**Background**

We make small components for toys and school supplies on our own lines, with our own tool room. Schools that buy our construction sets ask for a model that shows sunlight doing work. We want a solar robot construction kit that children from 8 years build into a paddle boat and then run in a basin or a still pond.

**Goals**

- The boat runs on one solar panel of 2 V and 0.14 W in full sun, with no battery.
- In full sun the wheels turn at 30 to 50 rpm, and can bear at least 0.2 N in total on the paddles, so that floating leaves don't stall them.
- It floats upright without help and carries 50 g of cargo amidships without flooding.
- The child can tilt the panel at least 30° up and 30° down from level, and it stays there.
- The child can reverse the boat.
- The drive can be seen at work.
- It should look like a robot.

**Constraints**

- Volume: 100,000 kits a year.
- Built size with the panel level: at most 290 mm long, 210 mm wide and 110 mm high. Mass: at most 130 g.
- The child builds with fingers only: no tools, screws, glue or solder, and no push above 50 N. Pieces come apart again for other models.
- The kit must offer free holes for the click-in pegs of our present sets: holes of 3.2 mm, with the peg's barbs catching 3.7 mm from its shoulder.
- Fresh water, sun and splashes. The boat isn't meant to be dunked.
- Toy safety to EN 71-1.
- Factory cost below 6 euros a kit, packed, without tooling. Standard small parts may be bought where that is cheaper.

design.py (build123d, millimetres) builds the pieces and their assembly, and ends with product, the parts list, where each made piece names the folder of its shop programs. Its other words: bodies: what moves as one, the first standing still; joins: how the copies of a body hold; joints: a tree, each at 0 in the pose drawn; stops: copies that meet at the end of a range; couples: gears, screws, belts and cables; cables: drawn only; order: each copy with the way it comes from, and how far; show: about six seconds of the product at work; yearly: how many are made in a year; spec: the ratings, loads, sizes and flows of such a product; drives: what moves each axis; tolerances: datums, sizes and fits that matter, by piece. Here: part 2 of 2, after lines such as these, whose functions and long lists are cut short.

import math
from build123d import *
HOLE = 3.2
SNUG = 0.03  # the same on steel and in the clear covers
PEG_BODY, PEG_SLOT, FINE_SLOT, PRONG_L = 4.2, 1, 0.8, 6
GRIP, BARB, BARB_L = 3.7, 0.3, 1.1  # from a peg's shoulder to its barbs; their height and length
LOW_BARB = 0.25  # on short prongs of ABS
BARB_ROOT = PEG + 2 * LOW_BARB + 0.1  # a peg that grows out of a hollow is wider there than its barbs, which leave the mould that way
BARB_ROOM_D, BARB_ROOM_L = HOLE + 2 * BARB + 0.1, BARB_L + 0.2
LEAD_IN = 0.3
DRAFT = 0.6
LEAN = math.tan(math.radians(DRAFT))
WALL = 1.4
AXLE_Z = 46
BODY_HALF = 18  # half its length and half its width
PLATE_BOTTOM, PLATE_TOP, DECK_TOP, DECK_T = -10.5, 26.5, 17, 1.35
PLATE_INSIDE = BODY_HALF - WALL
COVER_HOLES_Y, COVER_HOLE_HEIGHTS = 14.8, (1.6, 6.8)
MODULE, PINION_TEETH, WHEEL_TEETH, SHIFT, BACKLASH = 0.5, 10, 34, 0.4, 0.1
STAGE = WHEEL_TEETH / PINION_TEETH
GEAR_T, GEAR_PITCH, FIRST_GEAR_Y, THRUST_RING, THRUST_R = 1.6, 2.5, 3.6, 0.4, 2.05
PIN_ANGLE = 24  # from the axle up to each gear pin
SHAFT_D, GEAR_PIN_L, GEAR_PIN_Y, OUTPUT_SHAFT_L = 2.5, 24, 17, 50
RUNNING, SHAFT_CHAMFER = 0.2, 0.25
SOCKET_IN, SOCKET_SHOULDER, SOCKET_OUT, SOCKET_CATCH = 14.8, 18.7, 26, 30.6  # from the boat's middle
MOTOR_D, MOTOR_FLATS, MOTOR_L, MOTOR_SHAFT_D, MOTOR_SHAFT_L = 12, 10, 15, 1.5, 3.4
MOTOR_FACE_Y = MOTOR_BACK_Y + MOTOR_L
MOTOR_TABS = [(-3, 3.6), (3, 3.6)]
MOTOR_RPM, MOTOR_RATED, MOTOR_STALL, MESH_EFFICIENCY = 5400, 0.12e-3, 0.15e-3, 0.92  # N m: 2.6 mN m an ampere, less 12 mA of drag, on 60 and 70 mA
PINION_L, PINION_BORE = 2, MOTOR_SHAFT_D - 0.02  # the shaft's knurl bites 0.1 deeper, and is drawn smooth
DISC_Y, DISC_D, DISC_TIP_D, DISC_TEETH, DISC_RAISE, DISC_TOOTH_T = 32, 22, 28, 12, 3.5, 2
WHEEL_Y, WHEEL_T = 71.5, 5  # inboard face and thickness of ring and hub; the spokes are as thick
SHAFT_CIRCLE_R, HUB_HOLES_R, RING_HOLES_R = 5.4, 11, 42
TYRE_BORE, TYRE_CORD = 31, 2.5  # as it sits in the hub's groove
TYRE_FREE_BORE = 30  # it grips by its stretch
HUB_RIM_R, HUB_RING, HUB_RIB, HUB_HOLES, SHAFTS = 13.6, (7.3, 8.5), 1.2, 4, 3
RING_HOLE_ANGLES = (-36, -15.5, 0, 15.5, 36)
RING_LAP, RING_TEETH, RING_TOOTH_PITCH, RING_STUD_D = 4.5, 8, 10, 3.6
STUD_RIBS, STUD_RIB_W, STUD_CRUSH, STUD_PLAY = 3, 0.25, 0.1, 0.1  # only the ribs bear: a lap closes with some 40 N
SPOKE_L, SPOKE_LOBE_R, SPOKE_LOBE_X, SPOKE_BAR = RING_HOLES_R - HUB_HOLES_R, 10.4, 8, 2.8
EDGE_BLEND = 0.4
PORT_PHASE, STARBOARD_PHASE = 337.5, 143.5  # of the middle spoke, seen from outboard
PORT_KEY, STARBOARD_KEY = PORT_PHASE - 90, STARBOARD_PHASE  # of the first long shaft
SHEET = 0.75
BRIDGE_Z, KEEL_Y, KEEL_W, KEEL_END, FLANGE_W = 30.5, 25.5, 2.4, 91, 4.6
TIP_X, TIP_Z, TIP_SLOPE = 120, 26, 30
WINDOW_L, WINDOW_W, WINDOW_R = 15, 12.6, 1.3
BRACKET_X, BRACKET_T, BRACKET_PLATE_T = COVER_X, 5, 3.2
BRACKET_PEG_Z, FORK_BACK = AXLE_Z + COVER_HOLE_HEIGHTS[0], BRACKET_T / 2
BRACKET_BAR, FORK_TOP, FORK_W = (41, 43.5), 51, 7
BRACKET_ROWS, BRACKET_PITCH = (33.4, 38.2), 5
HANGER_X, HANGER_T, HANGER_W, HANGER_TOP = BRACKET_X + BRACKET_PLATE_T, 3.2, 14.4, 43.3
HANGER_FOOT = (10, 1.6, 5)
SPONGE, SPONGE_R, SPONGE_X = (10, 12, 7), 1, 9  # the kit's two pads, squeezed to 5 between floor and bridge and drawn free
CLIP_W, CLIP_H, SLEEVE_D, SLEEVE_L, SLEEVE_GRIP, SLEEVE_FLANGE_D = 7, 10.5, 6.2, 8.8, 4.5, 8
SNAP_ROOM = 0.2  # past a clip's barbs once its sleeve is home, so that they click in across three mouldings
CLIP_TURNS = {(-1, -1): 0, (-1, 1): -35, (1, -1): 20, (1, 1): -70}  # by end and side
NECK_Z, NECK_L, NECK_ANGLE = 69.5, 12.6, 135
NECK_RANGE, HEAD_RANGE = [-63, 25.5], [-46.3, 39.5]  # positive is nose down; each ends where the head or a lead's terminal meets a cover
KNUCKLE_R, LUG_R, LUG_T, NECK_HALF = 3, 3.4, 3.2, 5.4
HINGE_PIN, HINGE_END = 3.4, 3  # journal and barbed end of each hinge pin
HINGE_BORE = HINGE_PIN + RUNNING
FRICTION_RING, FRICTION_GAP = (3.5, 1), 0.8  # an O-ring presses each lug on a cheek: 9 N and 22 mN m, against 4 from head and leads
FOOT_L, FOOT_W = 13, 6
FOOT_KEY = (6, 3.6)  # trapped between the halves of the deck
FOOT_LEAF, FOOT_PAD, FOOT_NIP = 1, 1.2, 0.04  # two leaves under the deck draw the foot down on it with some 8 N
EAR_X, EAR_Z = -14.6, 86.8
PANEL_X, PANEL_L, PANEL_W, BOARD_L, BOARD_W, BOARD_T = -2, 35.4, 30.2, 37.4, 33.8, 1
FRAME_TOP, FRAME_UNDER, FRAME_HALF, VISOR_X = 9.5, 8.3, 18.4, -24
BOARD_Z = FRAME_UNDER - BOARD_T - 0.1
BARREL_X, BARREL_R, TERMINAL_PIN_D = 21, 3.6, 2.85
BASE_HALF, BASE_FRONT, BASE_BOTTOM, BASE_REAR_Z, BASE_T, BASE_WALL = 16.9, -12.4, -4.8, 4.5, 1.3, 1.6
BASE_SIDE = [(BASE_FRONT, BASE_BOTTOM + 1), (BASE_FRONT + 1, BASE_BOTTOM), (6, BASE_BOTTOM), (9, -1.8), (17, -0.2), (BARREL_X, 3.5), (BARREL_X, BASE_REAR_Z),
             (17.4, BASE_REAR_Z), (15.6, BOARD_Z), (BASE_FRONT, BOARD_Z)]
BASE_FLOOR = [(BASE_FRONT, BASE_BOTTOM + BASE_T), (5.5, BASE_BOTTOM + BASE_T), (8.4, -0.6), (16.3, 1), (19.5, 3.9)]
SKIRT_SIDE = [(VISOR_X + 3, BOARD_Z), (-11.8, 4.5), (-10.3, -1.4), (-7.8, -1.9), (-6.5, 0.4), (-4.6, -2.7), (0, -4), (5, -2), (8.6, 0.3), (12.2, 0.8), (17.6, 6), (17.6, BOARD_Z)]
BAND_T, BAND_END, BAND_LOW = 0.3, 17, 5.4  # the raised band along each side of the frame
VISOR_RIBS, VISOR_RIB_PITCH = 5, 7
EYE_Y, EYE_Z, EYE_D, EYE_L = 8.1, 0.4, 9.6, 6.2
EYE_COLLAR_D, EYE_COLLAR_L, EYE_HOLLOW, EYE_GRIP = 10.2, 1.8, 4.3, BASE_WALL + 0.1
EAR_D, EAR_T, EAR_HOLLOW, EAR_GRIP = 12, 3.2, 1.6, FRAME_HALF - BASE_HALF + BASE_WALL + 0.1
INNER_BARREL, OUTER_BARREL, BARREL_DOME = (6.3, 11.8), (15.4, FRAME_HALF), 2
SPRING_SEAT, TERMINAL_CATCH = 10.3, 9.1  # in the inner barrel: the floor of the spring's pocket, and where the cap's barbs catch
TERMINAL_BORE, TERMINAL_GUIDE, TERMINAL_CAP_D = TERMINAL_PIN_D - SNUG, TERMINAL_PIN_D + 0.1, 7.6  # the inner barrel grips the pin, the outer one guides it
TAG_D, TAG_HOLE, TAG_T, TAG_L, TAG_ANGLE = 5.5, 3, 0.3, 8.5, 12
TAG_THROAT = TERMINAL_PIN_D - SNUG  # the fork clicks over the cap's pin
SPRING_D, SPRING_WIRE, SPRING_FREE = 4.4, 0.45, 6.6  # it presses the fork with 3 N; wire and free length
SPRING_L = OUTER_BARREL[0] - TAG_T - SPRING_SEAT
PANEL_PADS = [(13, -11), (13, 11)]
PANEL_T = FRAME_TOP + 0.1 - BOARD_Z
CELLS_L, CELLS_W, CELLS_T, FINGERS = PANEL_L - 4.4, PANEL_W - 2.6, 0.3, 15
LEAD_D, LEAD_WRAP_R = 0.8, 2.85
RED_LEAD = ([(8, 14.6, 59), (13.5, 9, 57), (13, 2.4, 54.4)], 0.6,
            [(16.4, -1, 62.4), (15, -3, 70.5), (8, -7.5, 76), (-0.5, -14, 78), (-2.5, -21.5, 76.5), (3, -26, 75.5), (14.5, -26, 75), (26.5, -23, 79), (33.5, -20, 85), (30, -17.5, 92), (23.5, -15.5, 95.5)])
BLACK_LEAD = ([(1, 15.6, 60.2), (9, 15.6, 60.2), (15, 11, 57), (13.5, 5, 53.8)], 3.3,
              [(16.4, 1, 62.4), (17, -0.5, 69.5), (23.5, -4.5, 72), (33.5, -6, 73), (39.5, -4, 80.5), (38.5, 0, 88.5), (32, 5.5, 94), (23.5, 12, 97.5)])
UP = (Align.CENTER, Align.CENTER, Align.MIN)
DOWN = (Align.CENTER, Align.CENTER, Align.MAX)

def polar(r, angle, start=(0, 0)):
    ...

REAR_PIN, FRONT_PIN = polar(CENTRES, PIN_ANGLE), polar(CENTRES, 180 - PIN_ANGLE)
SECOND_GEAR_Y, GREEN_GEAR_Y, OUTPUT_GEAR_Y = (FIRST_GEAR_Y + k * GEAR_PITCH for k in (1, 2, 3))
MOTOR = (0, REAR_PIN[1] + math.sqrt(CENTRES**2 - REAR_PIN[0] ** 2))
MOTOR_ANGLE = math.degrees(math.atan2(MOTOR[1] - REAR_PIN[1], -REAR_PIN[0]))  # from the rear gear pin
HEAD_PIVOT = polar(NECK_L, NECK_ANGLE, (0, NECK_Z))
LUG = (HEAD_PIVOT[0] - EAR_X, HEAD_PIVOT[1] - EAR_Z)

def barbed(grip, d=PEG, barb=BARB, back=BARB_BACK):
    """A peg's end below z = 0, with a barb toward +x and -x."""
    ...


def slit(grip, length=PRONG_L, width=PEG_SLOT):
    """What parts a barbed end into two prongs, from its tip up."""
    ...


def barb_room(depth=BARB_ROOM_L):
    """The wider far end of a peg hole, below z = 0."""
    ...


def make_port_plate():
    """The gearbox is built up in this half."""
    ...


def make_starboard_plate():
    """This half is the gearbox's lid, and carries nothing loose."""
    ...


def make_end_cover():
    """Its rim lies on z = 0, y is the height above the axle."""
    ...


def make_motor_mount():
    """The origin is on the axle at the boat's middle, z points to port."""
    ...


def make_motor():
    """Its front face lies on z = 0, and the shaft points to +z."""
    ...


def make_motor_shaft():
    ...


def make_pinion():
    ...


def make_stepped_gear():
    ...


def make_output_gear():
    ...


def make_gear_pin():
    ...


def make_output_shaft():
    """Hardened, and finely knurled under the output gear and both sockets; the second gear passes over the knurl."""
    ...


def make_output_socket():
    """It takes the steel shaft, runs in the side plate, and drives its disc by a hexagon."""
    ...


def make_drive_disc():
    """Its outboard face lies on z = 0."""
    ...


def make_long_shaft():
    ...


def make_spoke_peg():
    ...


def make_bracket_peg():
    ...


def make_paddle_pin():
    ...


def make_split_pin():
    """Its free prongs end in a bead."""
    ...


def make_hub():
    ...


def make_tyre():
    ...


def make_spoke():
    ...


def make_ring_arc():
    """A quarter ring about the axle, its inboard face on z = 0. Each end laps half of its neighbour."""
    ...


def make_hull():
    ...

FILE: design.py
def make_hull_clip():
    """It seats on z = 0; its eye runs along y."""
    with BuildPart() as clip:
        with BuildSketch(Plane.XZ):
            Rectangle(CLIP_W, CLIP_H, align=(Align.CENTER, Align.MIN))
            fillet(vertices().group_by(Axis.Y)[-1], 1.4)
            with Locations((0, CLIP_H - CLIP_W / 2)):
                Circle(HOLE / 2, mode=Mode.SUBTRACT)
        extrude(amount=1.4, both=True)
        fillet(clip.edges().filter_by(lambda e: abs(e.center().Y) > 1 and e.center().Z > 1), EDGE_BLEND)
        with BuildSketch():
            RectangleRounded(CLIP_W, 5, 1)
        extrude(amount=2.4)
        add(barbed(2 * SHEET + SLEEVE_GRIP))
        add(slit(2 * SHEET + SLEEVE_GRIP), mode=Mode.SUBTRACT)
    return clip.part


def make_clip_sleeve():
    with BuildPart() as sleeve:
        Cylinder(SLEEVE_FLANGE_D / 2, 0.9, align=UP)
        with BuildSketch():
            Circle(SLEEVE_D / 2)
        extrude(amount=SLEEVE_L, taper=1)
        for angle in (0, 90):
            with BuildSketch():
                Rectangle(SLEEVE_D + 1.2, 1.3, rotation=angle)
            extrude(amount=SLEEVE_L - 0.5, taper=1)
        Cylinder(HOLE / 2, SLEEVE_L, align=UP, mode=Mode.SUBTRACT)
        with Locations((0, 0, SLEEVE_L)):
            add(barb_room(SLEEVE_L - SLEEVE_GRIP + SNAP_ROOM), mode=Mode.SUBTRACT)
    return sleeve.part


def make_bracket():
    """Its back lies on z = 0; y is the height above the floor."""
    half, forks = COVER_HOLES_Y + FORK_W / 2, [(side * COVER_HOLES_Y, BRACKET_PEG_Z) for side in (1, -1)]
    low, high = BRACKET_ROWS
    holes = [(0, high)] + [(side * x, h) for side in (1, -1) for x, h in ((COVER_HOLES_Y, low), (COVER_HOLES_Y, high), (COVER_HOLES_Y - BRACKET_PITCH, low))]
    with BuildPart() as bracket:
        with BuildSketch():
            with Locations((0, BRIDGE_Z + 0.05)):
                RectangleRounded(2 * half - 1, BRACKET_BAR[1] - BRIDGE_Z - 1, 1, align=(Align.CENTER, Align.MIN))
            with Locations(*holes):
                Circle(HOLE / 2, mode=Mode.SUBTRACT)
        extrude(amount=BRACKET_PLATE_T)
        with BuildSketch():
            with Locations((0, BRACKET_BAR[0])):
                RectangleRounded(2 * half, FORK_TOP - BRACKET_BAR[0], 0.7, align=(Align.CENTER, Align.MIN))
            with Locations((0, BRACKET_BAR[1])):
                RectangleRounded(2 * (half - FORK_W), FORK_TOP, 1.5, align=(Align.CENTER, Align.MIN), mode=Mode.SUBTRACT)
            with Locations(*forks):
                Circle(HOLE / 2, mode=Mode.SUBTRACT)
                Rectangle(HOLE - 1, FORK_W, align=(Align.CENTER, Align.MIN), mode=Mode.SUBTRACT)
        extrude(amount=BRACKET_T)
        with BuildSketch(Plane.XY.offset(FORK_BACK)):  # room for the pegs' heads
            with Locations(*forks):
                Circle((PEG_BODY + RUNNING) / 2)
                Rectangle(HOLE, FORK_W, align=(Align.CENTER, Align.MIN))
        extrude(amount=BRACKET_T - FORK_BACK, mode=Mode.SUBTRACT)
        with Locations(Pos(0, high) * Rot(X=180)):
            add(barb_room(), mode=Mode.SUBTRACT)
        with BuildSketch(Plane.XY.offset(BRACKET_PLATE_T - WALL)):
            with Locations(*[(side * (COVER_HOLES_Y - BRACKET_PITCH), high + 0.4) for side in (1, -1)]):
                Rectangle(3.6, 3.8)
        extrude(amount=WALL, mode=Mode.SUBTRACT)
    return bracket.part


def make_hanger():
    """Its back lies on z = 0 against the bracket; the foot hooks under the bridge."""
    width, height, length = HANGER_FOOT
    foot_top, leg = BRIDGE_Z - SHEET - 0.05, WINDOW_W - 0.3
    with BuildPart() as hanger:
        with BuildSketch() as face:
            with Locations((0, BRIDGE_Z + 0.3)):
                Rectangle(HANGER_W, HANGER_TOP - BRIDGE_Z - 0.3, align=(Align.CENTER, Align.MIN))
            fillet(face.vertices().group_by(Axis.Y)[-1], 2)
        extrude(amount=HANGER_T)
        fillet(hanger.edges().group_by(Axis.Z)[-1].filter_by(lambda e: e.center().Y > BRIDGE_Z + 1), EDGE_BLEND)
        with BuildSketch(Plane.XZ.offset(height - foot_top)):
            Polygon((-width / 2, 0), (width / 2, 0), (leg / 2, 1.2), (leg / 2, HANGER_T), (-leg / 2, HANGER_T), (-leg / 2, 1.2), align=None)
        extrude(amount=foot_top - height - BRIDGE_Z - 0.3)
        with BuildSketch():
            with Locations((0, foot_top)):
                Rectangle(width, height, align=(Align.CENTER, Align.MAX))
        extrude(amount=-length, taper=DRAFT)
        with Locations((0, BRACKET_BAR[0] - 0.05, 0)):  # a rebate under the bracket's bar keeps it upright
            Box(HANGER_W, HANGER_W, BRACKET_T - BRACKET_PLATE_T + 0.05, align=(Align.CENTER, Align.MIN, Align.MIN), mode=Mode.SUBTRACT)
        with Locations((0, BRACKET_ROWS[1], HANGER_T)):
            CounterSinkHole(HOLE / 2, HOLE / 2 + 0.2, counter_sink_angle=90)
    return hanger.part


def make_sponge():
    with BuildPart() as sponge:
        with BuildSketch():
            RectangleRounded(*SPONGE[:2], SPONGE_R)
        extrude(amount=SPONGE[2])
    return sponge.part


# ---------------------------------------------------------------- neck and head


def make_neck_foot():
    """The origin is at the deck's full height; the deck is thinner by its draft where the foot sits."""
    pivot, edge = NECK_Z - AXLE_Z - DECK_TOP, FOOT_W / 2 - LEAD_IN
    thinning = (PLATE_INSIDE - edge) * LEAN
    with BuildPart() as foot:
        with BuildSketch(Plane.XY.offset(-thinning)):
            SlotOverall(FOOT_L, FOOT_W)
        extrude(amount=1.8 + thinning)
        chamfer(foot.edges().group_by(Axis.Z)[-1], 0.5)
        chamfer(foot.edges().group_by(Axis.Z)[0], LEAD_IN)
        with BuildSketch():
            RectangleRounded(*FOOT_KEY, 0.5)
        extrude(amount=-DECK_T - 0.1)
        with Locations((0, 0, -DECK_T - 0.1)):
            Box(FOOT_L, FOOT_W, FOOT_LEAF, align=DOWN)
        for side in (1, -1):  # each leaf ends in a pad, ramped for the deck's edges
            with BuildSketch(Plane.YZ.offset(side * FOOT_L / 2)):
                with Locations((0, -DECK_T - 0.1)):
                    Trapezoid(FOOT_W, 0.1 + thinning + FOOT_NIP, 20, align=(Align.CENTER, Align.MIN))
            extrude(amount=-side * FOOT_PAD)
        with BuildSketch(Plane.XZ):
            Rectangle(2 * LUG_R, pivot, align=(Align.CENTER, Align.MIN))
            with Locations((0, pivot)):
                Circle(LUG_R)
                Circle(HINGE_BORE / 2, mode=Mode.SUBTRACT)
        extrude(amount=LUG_T / 2, both=True)
    return foot.part


def make_neck_half():
    """Two of these clasp both lugs, each with its pin clicked into the other's socket. z = 0 is their seam."""
    cheek, plate, (pin, socket) = LUG_T / 2, 2.4, [(-NECK_L / 2, 0), (NECK_L / 2, 0)]
    grip = NECK_HALF - BARB_ROOM_L - cheek + 0.1
    with BuildPart() as half:
        with BuildSketch(Plane.XY.offset(cheek)):
            SlotCenterToCenter(NECK_L, 2 * KNUCKLE_R)
        extrude(amount=plate)
        Box(NECK_L - 2 * LUG_R - 1.6, 4, cheek, align=UP)
        with BuildSketch(Plane.XY.offset(cheek + plate)):
            with Locations(pin, socket):
                Circle(KNUCKLE_R - 0.1)
        extrude(amount=NECK_HALF - cheek - plate)
        chamfer(half.edges().group_by(Axis.Z)[-1], 0.2)
        with Locations((*pin, cheek)):  # the friction ring's seat
            Box(2 * KNUCKLE_R + RUNNING, 2 * KNUCKLE_R, FRICTION_GAP, align=UP, mode=Mode.SUBTRACT)
        with Locations((*pin, 0.1 - cheek)):
            Cylinder(HINGE_PIN / 2, LUG_T + FRICTION_GAP - 0.1, align=UP)
            add(barbed(grip, HINGE_END + SNUG, LOW_BARB, 80))
            add(slit(grip, width=FINE_SLOT), mode=Mode.SUBTRACT)
        with Locations((*pin, NECK_HALF)):
            Hole(HOLE / 2, 1.6)
        with Locations((*socket, NECK_HALF)):
            CounterBoreHole(HINGE_END / 2, HINGE_END / 2 + LOW_BARB + 0.1, BARB_ROOM_L)
    return half.part


def make_friction_ring():
    bore, cord = FRICTION_RING
    with BuildPart() as ring:
        Torus((bore + cord) / 2, cord / 2)
    return ring.part


def base_room():
    """The hollow of the head base."""
    top = BOARD_Z + 1
    with BuildPart() as room:
        with BuildSketch(Plane.XZ):
            Polygon(*BASE_FLOOR, (BASE_FLOOR[-1][0] + 0.1, top), (BASE_FRONT, top), align=None)
        extrude(amount=BASE_HALF, both=True)
        with BuildSketch(Plane.XY.offset(top)):
            with Locations((BASE_FRONT + BASE_WALL, 0)):
                Rectangle(40, 2 * (BASE_HALF - BASE_WALL), align=(Align.MIN, Align.CENTER))
        extrude(amount=BASE_BOTTOM - top, taper=DRAFT, mode=Mode.INTERSECT)
    return room.part


def make_head_base():
    with BuildPart() as base:
        with BuildSketch(Plane.XZ):
            Polygon(*BASE_SIDE, align=None)
        extrude(amount=BASE_HALF, both=True)
        with BuildSketch(Plane.XZ):  # the lug for the neck
            with Locations(LUG):
                Circle(LUG_R)
                Trapezoid(2 * LUG_R, 7, 91, align=(Align.CENTER, Align.MIN))
                Circle(HINGE_BORE / 2, mode=Mode.SUBTRACT)
        extrude(amount=LUG_T / 2, both=True)
        add(base_room(), mode=Mode.SUBTRACT)
        with BuildSketch(Plane.XZ):
            Circle(HOLE / 2)
        extrude(amount=BASE_HALF, both=True, mode=Mode.SUBTRACT)
        with BuildSketch(Plane.YZ.offset(BASE_FRONT)):
            with Locations((-EYE_Y, EYE_Z), (EYE_Y, EYE_Z)):
                Circle(HOLE / 2)
        extrude(amount=3, mode=Mode.SUBTRACT)
    return base.part


def make_eyes():
    """Their back lies on z = 0."""
    eyes, r = [(-EYE_Y, 0), (EYE_Y, 0)], EYE_D / 2
    with BuildPart() as part:
        Box(2 * EYE_Y, 5, 1.2, align=UP)
        for eye in eyes:
            for radius, length, mode in ((r, EYE_L, Mode.ADD), (EYE_COLLAR_D / 2, EYE_COLLAR_L, Mode.ADD), (r - 1.2, EYE_HOLLOW, Mode.SUBTRACT)):
                with BuildSketch():
                    with Locations(eye):
                        Circle(radius)
                extrude(amount=length, taper=1, mode=mode)
        with Locations(*[Pos(*eye) * Rot(Z=90) for eye in eyes]):
            Cone(BARB_ROOT / 2, BARB_ROOT / 2 + 0.05, EYE_HOLLOW, align=UP)
            add(barbed(EYE_GRIP, barb=LOW_BARB))
            add(slit(EYE_GRIP, EYE_GRIP + BARB_L + EYE_HOLLOW), mode=Mode.SUBTRACT)
        with Locations(*[(*eye, EYE_L) for eye in eyes]):
            Cone(r - 1.1, r - 0.9, 0.7, align=DOWN, mode=Mode.SUBTRACT)
    return part.part


def terminal_rooms():
    """Open from below in each inner barrel: the spring's pocket with a way for its wire, and a window for the cap's barbs."""
    with BuildPart() as rooms:
        for side in (1, -1):
            for start, end, d in ((SPRING_SEAT, INNER_BARREL[1], SPRING_D + RUNNING), (TERMINAL_CATCH - BARB_ROOM_L, TERMINAL_CATCH, TERMINAL_PIN_D + 2 * BARB + 0.1)):
                with BuildSketch(Plane.XZ.offset(side * start)):
                    with Locations((BARREL_X, FRAME_UNDER)):
                        Circle(d / 2)
                        Rectangle(d, BARREL_R, align=(Align.CENTER, Align.MAX))
                    if start == SPRING_SEAT:
                        with Locations((BARREL_X, BOARD_Z)):
                            Rectangle(BARREL_R + 0.2, 2.5, align=(Align.MAX, Align.MAX))
                extrude(amount=side * (end - start))
    return rooms.part


def make_panel_frame():
    front, skirt = PANEL_X - BOARD_L / 2, BASE_HALF + 0.1
    barrels = [(side * (a + b) / 2, b - a, dome) for side in (1, -1) for (a, b), dome in ((INNER_BARREL, True), (OUTER_BARREL, False))]
    with BuildPart() as frame:
        with BuildSketch(Plane.XZ):  # side skirts
            Polygon(*SKIRT_SIDE, align=None)
        extrude(amount=FRAME_HALF, both=True)
        with BuildSketch(Plane.YZ):
            lean = 12 * LEAN
            Polygon((skirt, BOARD_Z), (skirt + lean, BOARD_Z - 12), (FRAME_HALF - lean, BOARD_Z - 12), (FRAME_HALF, BOARD_Z), align=None)
            mirror(about=Plane.YZ)
        extrude(amount=-VISOR_X, both=True, mode=Mode.INTERSECT)
        with BuildSketch(Plane.XZ):  # the border round the panel, falling to the visor's edge
            Polygon((VISOR_X, BOARD_Z), (BARREL_X - 2.8, BOARD_Z), (BARREL_X - 2.8, FRAME_TOP), (front, FRAME_TOP), (VISOR_X, FRAME_UNDER + 0.1), align=None)
        extrude(amount=FRAME_HALF, both=True)
        with BuildSketch(Plane.XZ.offset(FRAME_HALF - BAND_T)):
            Polygon((VISOR_X, BOARD_Z), (VISOR_X + 3, BOARD_Z), (SKIRT_SIDE[1][0], BAND_LOW), (BAND_END, BAND_LOW), (BAND_END, FRAME_TOP), (front, FRAME_TOP), (VISOR_X, FRAME_UNDER + 0.1), align=None)
            Circle(EAR_D / 2 + RUNNING, mode=Mode.SUBTRACT)
        mirror(extrude(amount=2 * BAND_T), about=Plane.XZ)
        with Locations((BARREL_X, 0, FRAME_UNDER)):  # the shelf between the inner barrels
            Box(BARREL_R, 2 * (INNER_BARREL[0] + BARREL_DOME), FRAME_TOP - FRAME_UNDER, align=(Align.MAX, Align.CENTER, Align.MIN))
        for k in range(VISOR_RIBS):
            with BuildSketch(Plane.XZ.offset(VISOR_RIB_PITCH * (k - (VISOR_RIBS - 1) / 2))):
                Polygon((VISOR_X, BOARD_Z), (VISOR_X + 0.05, BOARD_Z - 1.2), (front - 0.3, BOARD_Z - 1.5), (front - 0.2, BOARD_Z), align=None)
            extrude(amount=0.6, both=True)
        for y, length, dome in barrels:
            with BuildSketch(Plane.XY.offset(FRAME_UNDER)) as barrel:
                with Locations((BARREL_X, y)):
                    Rectangle(BARREL_R, length, align=(Align.MIN, Align.CENTER))
                inboard, outboard = barrel.vertices().group_by(Axis.X)[-1].sort_by(lambda v: abs(v.Y))
                chamfer(outboard if dome else [inboard, outboard], 0.65)
                if dome:
                    fillet(inboard, BARREL_DOME)
            revolve(axis=Axis((BARREL_X, 0, FRAME_UNDER), (0, 1, 0)))
        with Locations((PANEL_X, 0, FRAME_UNDER)):
            Box(PANEL_L + 0.2, PANEL_W + 0.2, 5, mode=Mode.SUBTRACT)
            Box(BOARD_L + 0.2, BOARD_W + 0.2, FRAME_UNDER - BOARD_Z, align=DOWN, mode=Mode.SUBTRACT)
        with BuildSketch(Plane.XZ):
            Circle(HOLE / 2)
        extrude(amount=FRAME_HALF, both=True, mode=Mode.SUBTRACT)
        add(terminal_rooms(), mode=Mode.SUBTRACT)
        for side in (1, -1):
            for d, end in ((TERMINAL_GUIDE, OUTER_BARREL[0]), (TERMINAL_BORE, TERMINAL_CATCH)):
                with BuildSketch(Plane.XZ.offset(side * FRAME_HALF)):
                    with Locations((BARREL_X, FRAME_UNDER)):
                        Circle(d / 2)
                extrude(amount=side * (end - FRAME_HALF), mode=Mode.SUBTRACT)
    return frame.part


def make_ear_cap():
    """Its peg pins the frame to the base."""
    with BuildPart() as cap:
        with BuildSketch():
            Circle(EAR_D / 2)
        extrude(amount=EAR_T, taper=2)
        fillet(cap.edges().group_by(Axis.Z)[-1], 1)
        with Locations((0, 0, EAR_T)):
            Cone(3.6, 3.9, 0.35, align=DOWN, mode=Mode.SUBTRACT)
        Cylinder(EAR_D / 2 - 1.3, EAR_HOLLOW, align=UP, mode=Mode.SUBTRACT)
        Cylinder(BARB_ROOT / 2, EAR_HOLLOW, align=UP)
        add(barbed(EAR_GRIP, barb=LOW_BARB))
        add(slit(EAR_GRIP, EAR_GRIP + BARB_L + EAR_HOLLOW), mode=Mode.SUBTRACT)
    return cap.part


def make_terminal_cap():
    """Its pin threads the spring for good, and the lead's fork clicks over it."""
    height, grip = 3.8, FRAME_HALF - TERMINAL_CATCH
    with BuildPart() as cap:
        with BuildSketch():
            Circle(TERMINAL_CAP_D / 2)
        extrude(amount=height, taper=2)
        fillet(cap.edges().group_by(Axis.Z)[-1], 1.2)
        with Locations((0, 0, height)):
            Box(1, TERMINAL_CAP_D, 0.4, align=DOWN, mode=Mode.SUBTRACT)
        add(barbed(grip, TERMINAL_PIN_D, back=80))
        add(slit(grip, width=FINE_SLOT), mode=Mode.SUBTRACT)
    return cap.part


def make_terminal_spring():
    with BuildPart() as spring:
        Cylinder(SPRING_D / 2, SPRING_L, align=UP)
        Cylinder(SPRING_D / 2 - SPRING_WIRE, SPRING_L, align=UP, mode=Mode.SUBTRACT)
    return spring.part


def make_lead_terminal():
    """A fork that opens toward -x; its coined tips lift the spring."""
    with BuildPart() as tag:
        with BuildSketch():
            Circle(TAG_D / 2)
            Rectangle(TAG_L - 2, 1.5, align=(Align.MIN, Align.CENTER))
            Circle(TAG_HOLE / 2, mode=Mode.SUBTRACT)
            Polygon((0, TAG_THROAT / 2), (-1.2, TAG_THROAT / 2), (-TAG_D / 2, TAG_THROAT / 2 + 0.6), (-TAG_D / 2, -TAG_THROAT / 2 - 0.6), (-1.2, -TAG_THROAT / 2), (0, -TAG_THROAT / 2), align=None, mode=Mode.SUBTRACT)
        extrude(amount=TAG_T)
        with BuildSketch(Plane.XZ):
            Polygon((-1.2, TAG_T), (-TAG_D / 2, TAG_T), (-TAG_D / 2, -0.1), align=None)
        extrude(amount=TAG_D, both=True, mode=Mode.SUBTRACT)
        with BuildSketch(Plane.YZ.offset(TAG_L)):  # the crimp
            with Locations((0, 0.9)):
                Circle(1)
                Circle(0.55, mode=Mode.SUBTRACT)
        extrude(amount=-2.6)
    return tag.part


def panel_grid():
    """The fingers and bus bars on the cells."""
    with BuildSketch() as grid:
        with GridLocations(0, CELLS_W / FINGERS, 1, FINGERS):
            Rectangle(CELLS_L, 0.16)
        with GridLocations(CELLS_L + 0.5, 0, 2, 1):
            Rectangle(0.5, CELLS_W)
    return grid.sketch


def make_solar_panel():
    with BuildPart() as panel:
        Box(BOARD_L, BOARD_W, BOARD_T, align=UP)
        Box(PANEL_L, PANEL_W, PANEL_T, align=UP)
        with Locations((0, 0, PANEL_T)):
            Box(CELLS_L + 1, CELLS_W, CELLS_T, align=DOWN, mode=Mode.SUBTRACT)
    return panel.part


def make_solar_cells():
    with BuildPart() as cells:
        with Locations((0, 0, PANEL_T - CELLS_T)):
            Box(CELLS_L + 1, CELLS_W, CELLS_T - 0.05, align=UP)
    return cells.part


def make_solar_grid():
    with BuildPart() as grid:
        with BuildSketch(Plane.XY.offset(PANEL_T)):
            add(panel_grid())
        extrude(amount=-0.05)
    return grid.part


# ---------------------------------------------------------------- places

PORT, STARBOARD = Location(), Rot(Z=180)
BOW, STERN = Location(), Rot(Z=180)
HEAD = Pos(EAR_X, 0, EAR_Z)


def across(y, at=(0, 0), angle=0):
    """z points to port, at y from the middle; at and angle are seen from port, about the axle."""
    return Pos(at[0], -y, AXLE_Z + at[1]) * Rot(X=90) * Rot(Z=angle)


def ahead(x, y=0, z=0):
    """z points to the bow, at x from the middle, and y points up."""
    return Location(Plane((-x, y, z), (0, -1, 0), (-1, 0, 0)))


def tip_plane(end, side):
    return Pos(end * TIP_X, side * KEEL_Y, TIP_Z) * Rot(Y=end * TIP_SLOPE)


def at_tip(end, side):
    return tip_plane(end, side) * Rot(Z=CLIP_TURNS[end, side])


def meshing(way, teeth, phase, other_teeth):
    """The phase of a gear that lies in the direction way from one with these teeth and this phase."""
    return way + 180 - (180 - teeth * (way - phase)) / other_teeth


GREEN_PHASE = meshing(180 - PIN_ANGLE, WHEEL_TEETH, 0, PINION_TEETH)
SECOND_PHASE = meshing(-PIN_ANGLE, WHEEL_TEETH, GREEN_PHASE, PINION_TEETH)
FIRST_PHASE = meshing(PIN_ANGLE, WHEEL_TEETH, SECOND_PHASE, PINION_TEETH)
PINION_PHASE = meshing(MOTOR_ANGLE, WHEEL_TEETH, FIRST_PHASE, PINION_TEETH)
WHEELS = [(PORT, PORT_PHASE, PORT_KEY), (STARBOARD, STARBOARD_PHASE, STARBOARD_KEY)]
SPOKES = [(side, phase + turn) for side, phase, _ in WHEELS for turn in (-90, 0, 90)]
ARCS = [(side, phase + turn) for side, phase, _ in WHEELS for turn in (0, 90, 180, 270)]
NECK = across(0, (0, NECK_Z - AXLE_Z), NECK_ANGLE) * Pos(NECK_L / 2, 0, 0)
TERMINALS = [HEAD * Pos(BARREL_X, 0, FRAME_UNDER) * Rot(Y=-TAG_ANGLE) * Rot(X=turn) for turn in (90, -90)]
TAGS = [place * Pos(Z=OUTER_BARREL[0]) * Rot(X=180) for place in TERMINALS]
PANEL = HEAD * Pos(PANEL_X, 0, BOARD_Z)

if __name__ == "__main__":
    cover, stepped_gear, socket, disc, shaft = make_end_cover(), make_stepped_gear(), make_output_socket(), make_drive_disc(), make_long_shaft()
    hub, tyre, spoke, spoke_peg, arc, paddle = make_hub(), make_tyre(), make_spoke(), make_spoke_peg(), make_ring_arc(), make_paddle_pin()
    clip, sleeve, bracket, bracket_peg, hanger, split_pin = make_hull_clip(), make_clip_sleeve(), make_bracket(), make_bracket_peg(), make_hanger(), make_split_pin()
    sponge, neck_half, ear, terminal_cap, spring, tag = make_sponge(), make_neck_half(), make_ear_cap(), make_terminal_cap(), make_terminal_spring(), make_lead_terminal()
    assembly = Compound(children=[
        PORT * across(0) * make_port_plate(),  # Port plate-1
        STARBOARD * across(0) * make_starboard_plate(),  # Starboard plate-1
        *[end * ahead(BODY_HALF, 0, AXLE_Z) * cover for end in (BOW, STERN)],  # End cover
        across(0) * make_motor_mount(),  # Motor mount-1
        across(MOTOR_FACE_Y, MOTOR) * make_motor(),  # Motor-1
        across(MOTOR_FACE_Y, MOTOR) * make_motor_shaft(),  # Motor shaft-1
        across(MOTOR_FACE_Y + MOTOR_SHAFT_L - PINION_L, MOTOR, PINION_PHASE) * make_pinion(),  # Pinion-1
        *[across(GEAR_PIN_Y - GEAR_PIN_L, pin) * make_gear_pin() for pin in (REAR_PIN, FRONT_PIN)],  # Gear pin
        across(FIRST_GEAR_Y, REAR_PIN, FIRST_PHASE) * stepped_gear,  # Red gear-1
        across(SECOND_GEAR_Y, angle=SECOND_PHASE) * stepped_gear,  # Red gear-2
        across(GREEN_GEAR_Y, FRONT_PIN, GREEN_PHASE) * stepped_gear,  # Green gear-1
        across(OUTPUT_GEAR_Y) * make_output_gear(),  # Output gear-1
        across(0) * make_output_shaft(),  # Output shaft-1
        *[side * across(SOCKET_IN, angle=key) * socket for side, _, key in WHEELS],  # Output socket
        *[side * across(DISC_Y, angle=key) * disc for side, _, key in WHEELS],  # Drive disc
        *[side * across(DISC_Y, polar(SHAFT_CIRCLE_R, key + turn), key + turn + 90) * shaft for side, _, key in WHEELS for turn in range(0, 360, 360 // SHAFTS)],  # Long shaft
        *[side * across(WHEEL_Y, angle=key) * hub for side, _, key in WHEELS],  # Hub
        *[side * across(WHEEL_Y + WHEEL_T / 2) * tyre for side, _, _ in WHEELS],  # Tyre
        *[side * across(WHEEL_Y, angle=angle) * arc for side, angle in ARCS],  # Ring arc
        *[side * across(WHEEL_Y + WHEEL_T, polar(RING_HOLES_R, angle + RING_HOLE_ANGLES[0])) * paddle for side, angle in ARCS],  # Paddle pin
        *[side * across(WHEEL_Y + 1.5 * WHEEL_T, polar(HUB_HOLES_R + SPOKE_L / 2, angle), angle) * Rot(X=0 if side is PORT else 180) * Pos(Z=-WHEEL_T / 2) * spoke for side, angle in SPOKES],  # Spoke
        *[side * across(WHEEL_Y + 2 * WHEEL_T, polar(r, angle)) * spoke_peg for side, angle in SPOKES for r in (HUB_HOLES_R, RING_HOLES_R)],  # Spoke peg
        Location() * make_hull(),  # Hull-1
        *[at_tip(*tip) * Pos(Z=SHEET) * clip for tip in CLIP_TURNS],  # Hull clip
        *[at_tip(*tip) * Pos(Z=-SHEET) * Rot(X=180) * sleeve for tip in CLIP_TURNS],  # Clip sleeve
        *[end * ahead(BRACKET_X + FORK_BACK, y, BRACKET_PEG_Z) * Rot(Z=90) * bracket_peg for end in (BOW, STERN) for y in (-COVER_HOLES_Y, COVER_HOLES_Y)],  # Bracket peg
        *[end * ahead(BRACKET_X) * bracket for end in (BOW, STERN)],  # Bracket
        *[end * ahead(HANGER_X) * hanger for end in (BOW, STERN)],  # Hanger
        *[end * ahead(HANGER_X + HANGER_T, 0, BRACKET_ROWS[1]) * Rot(Z=90) * split_pin for end in (BOW, STERN)],  # Split pin
        *[Pos(x, 0, BRIDGE_Z - SHEET + 0.05) * sponge for x in (-SPONGE_X, SPONGE_X)],  # Sponge
        Pos(0, 0, AXLE_Z + DECK_TOP) * make_neck_foot(),  # Neck foot-1
        *[NECK * Rot(Y=turn) * neck_half for turn in (0, 180)],  # Neck half
        *[NECK * Rot(Y=turn) * Pos(-NECK_L / 2, 0, (LUG_T + FRICTION_GAP) / 2) * make_friction_ring() for turn in (0, 180)],  # Friction ring
        HEAD * make_head_base(),  # Head base-1

        HEAD * ahead(-BASE_FRONT, 0, EYE_Z) * make_eyes(),  # Eyes-1
        HEAD * make_panel_frame(),  # Panel frame-1
        PANEL * make_solar_panel(),  # Solar panel-1
        PANEL * make_solar_cells(),  # Solar cells-1
        PANEL * make_solar_grid(),  # Solar grid-1
        *[HEAD * Rot(X=turn) * Pos(Z=FRAME_HALF) * ear for turn in (90, -90)],  # Ear cap
        *[place * Pos(Z=FRAME_HALF) * Rot(Z=90) * terminal_cap for place in TERMINALS],  # Terminal cap
        *[place * tag for place in TAGS],  # Lead terminal
        *[place * Pos(Z=SPRING_SEAT) * spring for place in TERMINALS],  # Terminal spring
    ])


def made(name, material, finish, folder=None):
    return {name: {"folder": folder or name.lower().replace(" ", "_"), "material": material, "finish": finish}}


def copies(name, first, last):
    return [f"{name}-{k}" for k in range(first, last + 1)]


WHITE, DARK, YELLOW = "#f2f0e6 plastic", "#3c3e3c plastic", "#f7d917 plastic"
RED_WIRE, BLACK_WIRE = "#d0203a plastic", "black plastic"
MOTOR_UNIT = "small brushed DC motor FF-N20 for solar toys, 2 V, 5400 rpm, 0.14 W, knurled shaft"
PANEL_UNIT = "small solar panel 2 V 0.14 W, 37 x 34 x 2.4, epoxy"

pieces = {
    "Motor": {"bought": MOTOR_UNIT, "material": "steel", "finish": "zinc steel", "grams": 5},
    "Motor shaft": {"bought": MOTOR_UNIT, "material": "steel", "finish": "steel", "grams": 0.25},
    "Gear pin": {"bought": f"ISO2338 {SHAFT_D}x{GEAR_PIN_L}", "material": "stainless steel", "finish": "stainless steel"},
    "Friction ring": {"bought": "ORING {}x{}".format(*FRICTION_RING), "material": "rubber NBR", "finish": "black rubber"},
    "Tyre": {"bought": f"ORING {TYRE_FREE_BORE}x{TYRE_CORD}", "material": "rubber NBR", "finish": "black rubber"},
    "Solar panel": {"bought": PANEL_UNIT, "material": "fibreglass and epoxy", "finish": "#0a0a0c plastic", "grams": 3.6},
    "Solar cells": {"bought": PANEL_UNIT, "material": "silicon", "finish": "#10121e plastic", "grams": 0.5},
    "Solar grid": {"bought": PANEL_UNIT, "material": "tinned copper", "finish": "#5c6070 paint", "grams": 0.05},
    "Lead terminal": {"bought": "bare crimp locking fork terminal 0.25 mm2, 3 mm stud", "material": "brass", "finish": "tinned", "grams": 0.1},
}
for name in ("Port plate", "Starboard plate", "Motor mount", "Hub", "Spoke", "Hull clip", "Bracket", "Hanger", "Neck half", "Panel frame", "Ear cap", "Terminal cap"):
    pieces |= made(name, "ABS", WHITE)
for name in ("Drive disc", "Ring arc", "Neck foot", "Head base", "Eyes"):
    pieces |= made(name, "ABS", DARK)
for name in ("Long shaft", "Paddle pin", "Spoke peg", "Clip sleeve", "Bracket peg", "Split pin"):
    pieces |= made(name, "acetal (POM)", YELLOW)
pieces |= made("End cover", "PC", "clear #0aa0d2 plastic") | made("Output socket", "acetal (POM)", DARK)
pieces |= made("Pinion", "acetal (POM)", "white plastic") | made("Output gear", "acetal (POM)", "white plastic")
pieces |= made("Red gear", "acetal (POM)", "#c8281e plastic", "stepped_gear") | made("Green gear", "acetal (POM)", "#2fc040 plastic", "stepped_gear")
pieces |= made("Output shaft", "bolt steel 23MnB4", "nickel") | made("Terminal spring", "spring steel", "nickel")
pieces |= made("Hull", "PP", "#eef0f0 plastic") | made("Sponge", "foam", "white foam")  # the hull's PP is an easy-flowing impact copolymer

PORTWARD, STARBOARDWARD, FORWARD, AFT, UPWARD, DOWNWARD = [0, -1, 0], [0, 1, 0], [-1, 0, 0], [1, 0, 0], [0, 0, 1], [0, 0, -1]
RATIO = STAGE**4


def pairs(ones, others, kind="snap"):
    return [[one, other, kind] for one in ones for other in others]


def put(names, way=None, travel=0):
    return {"put": [names] if isinstance(names, str) else names, **({"from": way, "travel": travel} if way else {})}


def pinned(pin, through, into):
    """A peg whose barbs catch behind the second piece."""
    return [[pin, through, "press"], [pin, into, "snap"]]  # the first is snug on the peg, but held between its head and the second


def wheel_joins(k):
    """Wheel 0 is the port one."""
    arcs, shafts, hub, disc, socket = copies("Ring arc", 4 * k + 1, 4 * k + 4), copies("Long shaft", 3 * k + 1, 3 * k + 3), f"Hub-{k + 1}", f"Drive disc-{k + 1}", f"Output socket-{k + 1}"
    joins = [[socket, "Output shaft-1", "press"], [socket, disc, "snap"], [f"Tyre-{k + 1}", hub, "press"], *pairs(shafts, [disc, hub])]
    for n, arc in enumerate(arcs):
        joins += [[arc, arcs[n - 1], "press"], [f"Paddle pin-{4 * k + n + 1}", arc, "snap"]]
    for n in range(3):
        inner, outer = copies("Spoke peg", 6 * k + 2 * n + 1, 6 * k + 2 * n + 2)
        joins += [[inner, hub, "snap"], [outer, arcs[n - 1], "snap"]]  # the spoke is shut in under both heads
    return joins


def wheel_steps(k):
    side, phase, _ = WHEELS[k]
    outward = PORTWARD if side is PORT else STARBOARDWARD
    a, b, c, d = copies("Ring arc", 4 * k + 1, 4 * k + 4)
    rock = side * across(WHEEL_Y + WHEEL_T / 2, angle=phase + 225)
    return [
        {"group": f"half ring {k + 1}", "steps": [put(c), put(d, outward, 8)]},
        {"group": f"wheel {k + 1}", "steps": [
            put(a), put(b, outward, 8),
            {**put(f"@half ring {k + 1}", list(rock.x_axis.direction), 60), "turn": {"at": list(rock.position), "axis": list(rock.x_axis.direction), "angle": -10}},
            put(copies("Paddle pin", 4 * k + 1, 4 * k + 4), outward, 8),
            put(f"Hub-{k + 1}", outward, 25), put(f"Tyre-{k + 1}", outward, 25),
            put(copies("Spoke", 3 * k + 1, 3 * k + 3), outward, 20), put(copies("Spoke peg", 6 * k + 1, 6 * k + 6), outward, 18)]},
        put(copies("Long shaft", 3 * k + 1, 3 * k + 3), outward, 60), put(f"@wheel {k + 1}", outward, 30),
    ]


def tip_steps():
    ways = [at_tip(*tip).z_axis.direction for tip in CLIP_TURNS]
    return [step for n, way in enumerate(ways, 1) for step in (put(f"Hull clip-{n}", list(way), 15), put(f"Clip sleeve-{n}", list(-way), 15))]


def hinge(name, at, on="frame", **more):
    return {"name": name, "type": "hinge", "on": on, "moves": name, "at": at, "axis": PORTWARD, **more}


def lead(tab, side, finish, route):
    """From a tab of the motor to its fork terminal."""
    inside, y, outside = route
    wrap = [across(0.2 * k - y, polar(LEAD_WRAP_R, 90 + 45 * k, REAR_PIN)).position for k in range(7)]
    start = across(MOTOR_FACE_Y, MOTOR) * Pos(*tab, -MOTOR_L - 1.2)
    end = TAGS[side] * Pos(TAG_L - 1.5, 0, 0.9)
    path = [start.position, *map(Vector, inside), *wrap, *map(Vector, outside), end.position]
    ways = [((b - a).normalized() + (c - b).normalized()).normalized() for a, b, c in zip(path, path[1:], path[2:])]
    return {"d": LEAD_D, "finish": finish, "through": [["frame", list(start.position), [0.8, 0, 0.6]], *[["frame", list(point), list(way)] for point, way in zip(path[1:], ways)],
                                                       ["head", list(end.position), list(-end.x_axis.direction)]]}


def panel_wire(pad, side, finish):
    """From a pad under the panel to the dead coil of a terminal spring."""
    y = (SPRING_SEAT + SPRING_WIRE) * side
    points = [((pad[0], pad[1], BOARD_Z - 0.3), AFT), ((BARREL_X - BARREL_R, y, BOARD_Z - 0.8), [1, 0, -0.2]), ((BARREL_X - 0.8, y, FRAME_UNDER - SPRING_D / 2 - 0.15), AFT)]
    return {"d": 0.6, "finish": finish, "through": [["head", list((HEAD * Pos(*point)).position), way] for point, way in points]}


product = {
    "name": "Solar robot kit, paddle boat",
    "yearly": 100000,
    "pieces": pieces,
    "bodies": {
        "frame": [],
        "wheels": ["Output shaft-1", "Output gear-1", *(f"{name}-{k}" for name in ("Output socket", "Drive disc", "Hub", "Tyre") for k in (1, 2)), *copies("Long shaft", 1, 6),
                   *copies("Spoke", 1, 6), *copies("Spoke peg", 1, 12), *copies("Ring arc", 1, 8), *copies("Paddle pin", 1, 8)],
        "third gear": ["Green gear-1"],
        "second gear": ["Red gear-2"],
        "first gear": ["Red gear-1"],
        "rotor": ["Motor shaft-1", "Pinion-1"],
        "neck": copies("Neck half", 1, 2) + copies("Friction ring", 1, 2),
        "head": ["Head base-1", "Eyes-1", "Panel frame-1", "Solar panel-1", "Solar cells-1", "Solar grid-1",
                 *(f"{name}-{k}" for name in ("Ear cap", "Terminal cap", "Lead terminal", "Terminal spring") for k in (1, 2))],
    },
    "joins": [
        ["Motor-1", "Motor mount-1", "press"], ["Pinion-1", "Motor shaft-1", "press"], ["Output gear-1", "Output shaft-1", "press"],
        *pairs(copies("End cover", 1, 2), ["Port plate-1", "Starboard plate-1"], "snap"),
        *wheel_joins(0), *wheel_joins(1),
        *[join for k in (1, 2, 3, 4) for join in pinned(f"Hull clip-{k}", "Hull-1", f"Clip sleeve-{k}")],
        ["Solar cells-1", "Solar panel-1", "glue"], ["Solar grid-1", "Solar cells-1", "glue"],  # one bought unit, potted in epoxy and drawn in three layers
        *[join for k in (1, 2) for n in (2 * k - 1, 2 * k) for join in pinned(f"Bracket peg-{n}", f"Bracket-{k}", f"End cover-{k}")],
        *[join for k in (1, 2) for join in pinned(f"Split pin-{k}", f"Hanger-{k}", f"Bracket-{k}") + pinned(f"Ear cap-{k}", "Panel frame-1", "Head base-1")],
        *pairs(copies("Sponge", 1, 2), ["Port plate-1", "Starboard plate-1"], "glue"),  # self-adhesive, across the seam
        ["Neck half-1", "Neck half-2", "snap"], ["Eyes-1", "Head base-1", "snap"],
        *pairs(copies("Terminal cap", 1, 2), ["Panel frame-1"]),
    ],
    "joints": [
        hinge("wheels", [0, 0, AXLE_Z]),
        hinge("third gear", list(across(GREEN_GEAR_Y, FRONT_PIN).position)),
        hinge("second gear", list(across(SECOND_GEAR_Y).position)),
        hinge("first gear", list(across(FIRST_GEAR_Y, REAR_PIN).position)),
        hinge("rotor", list(across(MOTOR_FACE_Y, MOTOR).position)),
        hinge("neck", [0, 0, NECK_Z], range=NECK_RANGE, holds_by=["Friction ring-1", "Neck foot-1"]),
        hinge("head", [HEAD_PIVOT[0], 0, HEAD_PIVOT[1]], "neck", range=HEAD_RANGE, holds_by=["Friction ring-2", "Head base-1"]),
    ],
    "stops": [
        {"joint": "neck", "at": NECK_RANGE[0], "between": ["Head base-1", "End cover-2"]}, {"joint": "neck", "at": NECK_RANGE[1], "between": ["Head base-1", "End cover-1"]},
        # A terminal swivels aside on its pin, and 4 degrees on the head base meets the side plates, which bear the hand
        {"joint": "head", "at": HEAD_RANGE[0], "between": ["Lead terminal-1", "End cover-2"]}, {"joint": "head", "at": HEAD_RANGE[1], "between": ["Head base-1", "End cover-1"]},
    ],
    "couples": [
        {"follows": "third gear", "drive": "wheels", "ratio": -STAGE, "between": ["Green gear-1", "Output gear-1"]},
        {"follows": "second gear", "drive": "third gear", "ratio": -STAGE, "between": ["Red gear-2", "Green gear-1"]},
        {"follows": "first gear", "drive": "second gear", "ratio": -STAGE, "between": ["Red gear-1", "Red gear-2"]},
        {"follows": "rotor", "drive": "first gear", "ratio": -STAGE, "between": ["Pinion-1", "Red gear-1"]},
    ],
    # Only the laps hold a ring's spokeless arc, so the hole and the stud's ribs are held about their sizes as drawn.
    "tolerances": {"Ring arc": {"features": [{"at": [*polar(RING_HOLES_R, 45), WHEEL_T / 4], "size": [-STUD_CRUSH / 2, STUD_CRUSH / 2]},
                                             {"at": [*polar(RING_HOLES_R, -45), WHEEL_T / 4], "d": RING_STUD_D + STUD_CRUSH, "size": [-STUD_CRUSH / 2, STUD_CRUSH / 2]}]}},
    "drives": [{"joint": "wheels", "by": ["Motor-1", "Motor shaft-1"], "rated": round(MOTOR_RATED * RATIO * MESH_EFFICIENCY**4, 4),
                "peak": round(MOTOR_STALL * RATIO * MESH_EFFICIENCY**4, 4), "speed": round(6 * MOTOR_RPM / RATIO)}],
    # It floats by itself on its two hulls, 21 deep, which flood at 220 g; ashore it stands on its keels and rings.
    # One rail: the panel, 2 V and 70 mA in full sun, which is also the most that the stalled motor can draw.
    # Plus: port pad, red wire, port spring, fork terminal, red lead, motor. Minus: motor, black lead, fork terminal, starboard spring, black wire, starboard pad.
    # The factory solders the short wires to the pads and the nickel-plated springs on the bench, before these go into the frame.
    # A panel this small needs no fuse: a short carries the same 70 mA.
    # There is no driver, switch or sensor: shade or a pulled fork stops the boat, and swapping the forks reverses it.
    "cables": [
        lead(MOTOR_TABS[1], 0, RED_WIRE, RED_LEAD), lead(MOTOR_TABS[0], 1, BLACK_WIRE, BLACK_LEAD),
        panel_wire(PANEL_PADS[0], -1, RED_WIRE), panel_wire(PANEL_PADS[1], 1, BLACK_WIRE),
    ],
    "order": [
        # The factory supplies the first three groups ready pressed, soldered and tested; the builder needs only fingers for the rest
        {"group": "output unit", "steps": [put("Output shaft-1"), put("Red gear-2", PORTWARD, 22), put("Output gear-1", PORTWARD, 17),
                                           put("Output socket-1", PORTWARD, 12), put("Output socket-2", STARBOARDWARD, 12)]},
        {"group": "motor unit", "steps": [put("Motor mount-1"), put(["Motor-1", "Motor shaft-1"], STARBOARDWARD, 12), put("Pinion-1", PORTWARD, 8)]},
        {"group": "panel unit", "steps": [put("Panel frame-1"), put(["Solar panel-1", "Solar cells-1", "Solar grid-1"], DOWNWARD, 15), put(copies("Terminal spring", 1, 2), DOWNWARD, 15),
                                          put("Terminal cap-1", PORTWARD, 15), put("Terminal cap-2", STARBOARDWARD, 15)]},
        put("Port plate-1"), put("@output unit", STARBOARDWARD, 45),
        {"put": ["Green gear-1"], "path": [[x, 0, z] for x, z in (polar(2, 180 - PIN_ANGLE), (-25, 0))]}, put(copies("Gear pin", 1, 2), STARBOARDWARD, 30),
        {"put": ["Red gear-1"], "path": [[0, 15, 0], [25, 0, 0]]}, {"put": ["@motor unit"], "path": [[0, 15.4, 0], [0, 0, 30]]}, put("Neck foot-1", STARBOARDWARD, 10),
        put("Starboard plate-1", STARBOARDWARD, 35), put("End cover-1", FORWARD, 10), put("End cover-2", AFT, 10),
        put("Bracket-1", FORWARD, 10), put("Bracket-2", AFT, 10), put(copies("Bracket peg", 1, 2), FORWARD, 12), put(copies("Bracket peg", 3, 4), AFT, 12),
        put("Drive disc-1", PORTWARD, 15), put("Drive disc-2", STARBOARDWARD, 15), put(copies("Sponge", 1, 2), DOWNWARD, 10),
        {"group": "hull", "steps": [put("Hull-1"), *tip_steps()]},
        put("@hull", DOWNWARD, 15),
        {"put": ["Hanger-1"], "path": [[-8, 0, 0], [0, 0, 45]]}, {"put": ["Hanger-2"], "path": [[8, 0, 0], [0, 0, 45]]},
        put("Split pin-1", FORWARD, 8), put("Split pin-2", AFT, 8),
        *wheel_steps(0), *wheel_steps(1),
        {"group": "port neck", "steps": [put("Neck half-1"), put("Friction ring-1", STARBOARDWARD, 10)]},
        {"group": "starboard neck", "steps": [put("Neck half-2"), put("Friction ring-2", PORTWARD, 10)]},
        {"group": "head", "steps": [put("Head base-1"), put("Eyes-1", FORWARD, 15), put("@starboard neck", STARBOARDWARD, 25)]},
        {"put": ["@port neck"], "path": [[0, -7.5, 0], [0, 0, 35]]}, {"put": ["@head"], "path": [[0, 7.5, 0], [0, 0, 35]]},
        put("@panel unit", UPWARD, 20), put("Ear cap-1", PORTWARD, 6), put("Ear cap-2", STARBOARDWARD, 6),
        put(copies("Lead terminal", 1, 2), list(TAGS[0].x_axis.direction), 10),
    ],
    "show": [{"move": {"head": -25}, "seconds": 1}, {"move": {"wheels": 720}, "seconds": 3, "steady": True},
             {"move": {"head": 0, "neck": -20, "wheels": 960}, "seconds": 1, "steady": True}, {"move": {"neck": 0, "wheels": 1200}, "seconds": 1, "steady": True}],
    "spec": {"size": [255, 186, 99], "grams": 115, "volts": 2, "watts": 0.14},
}
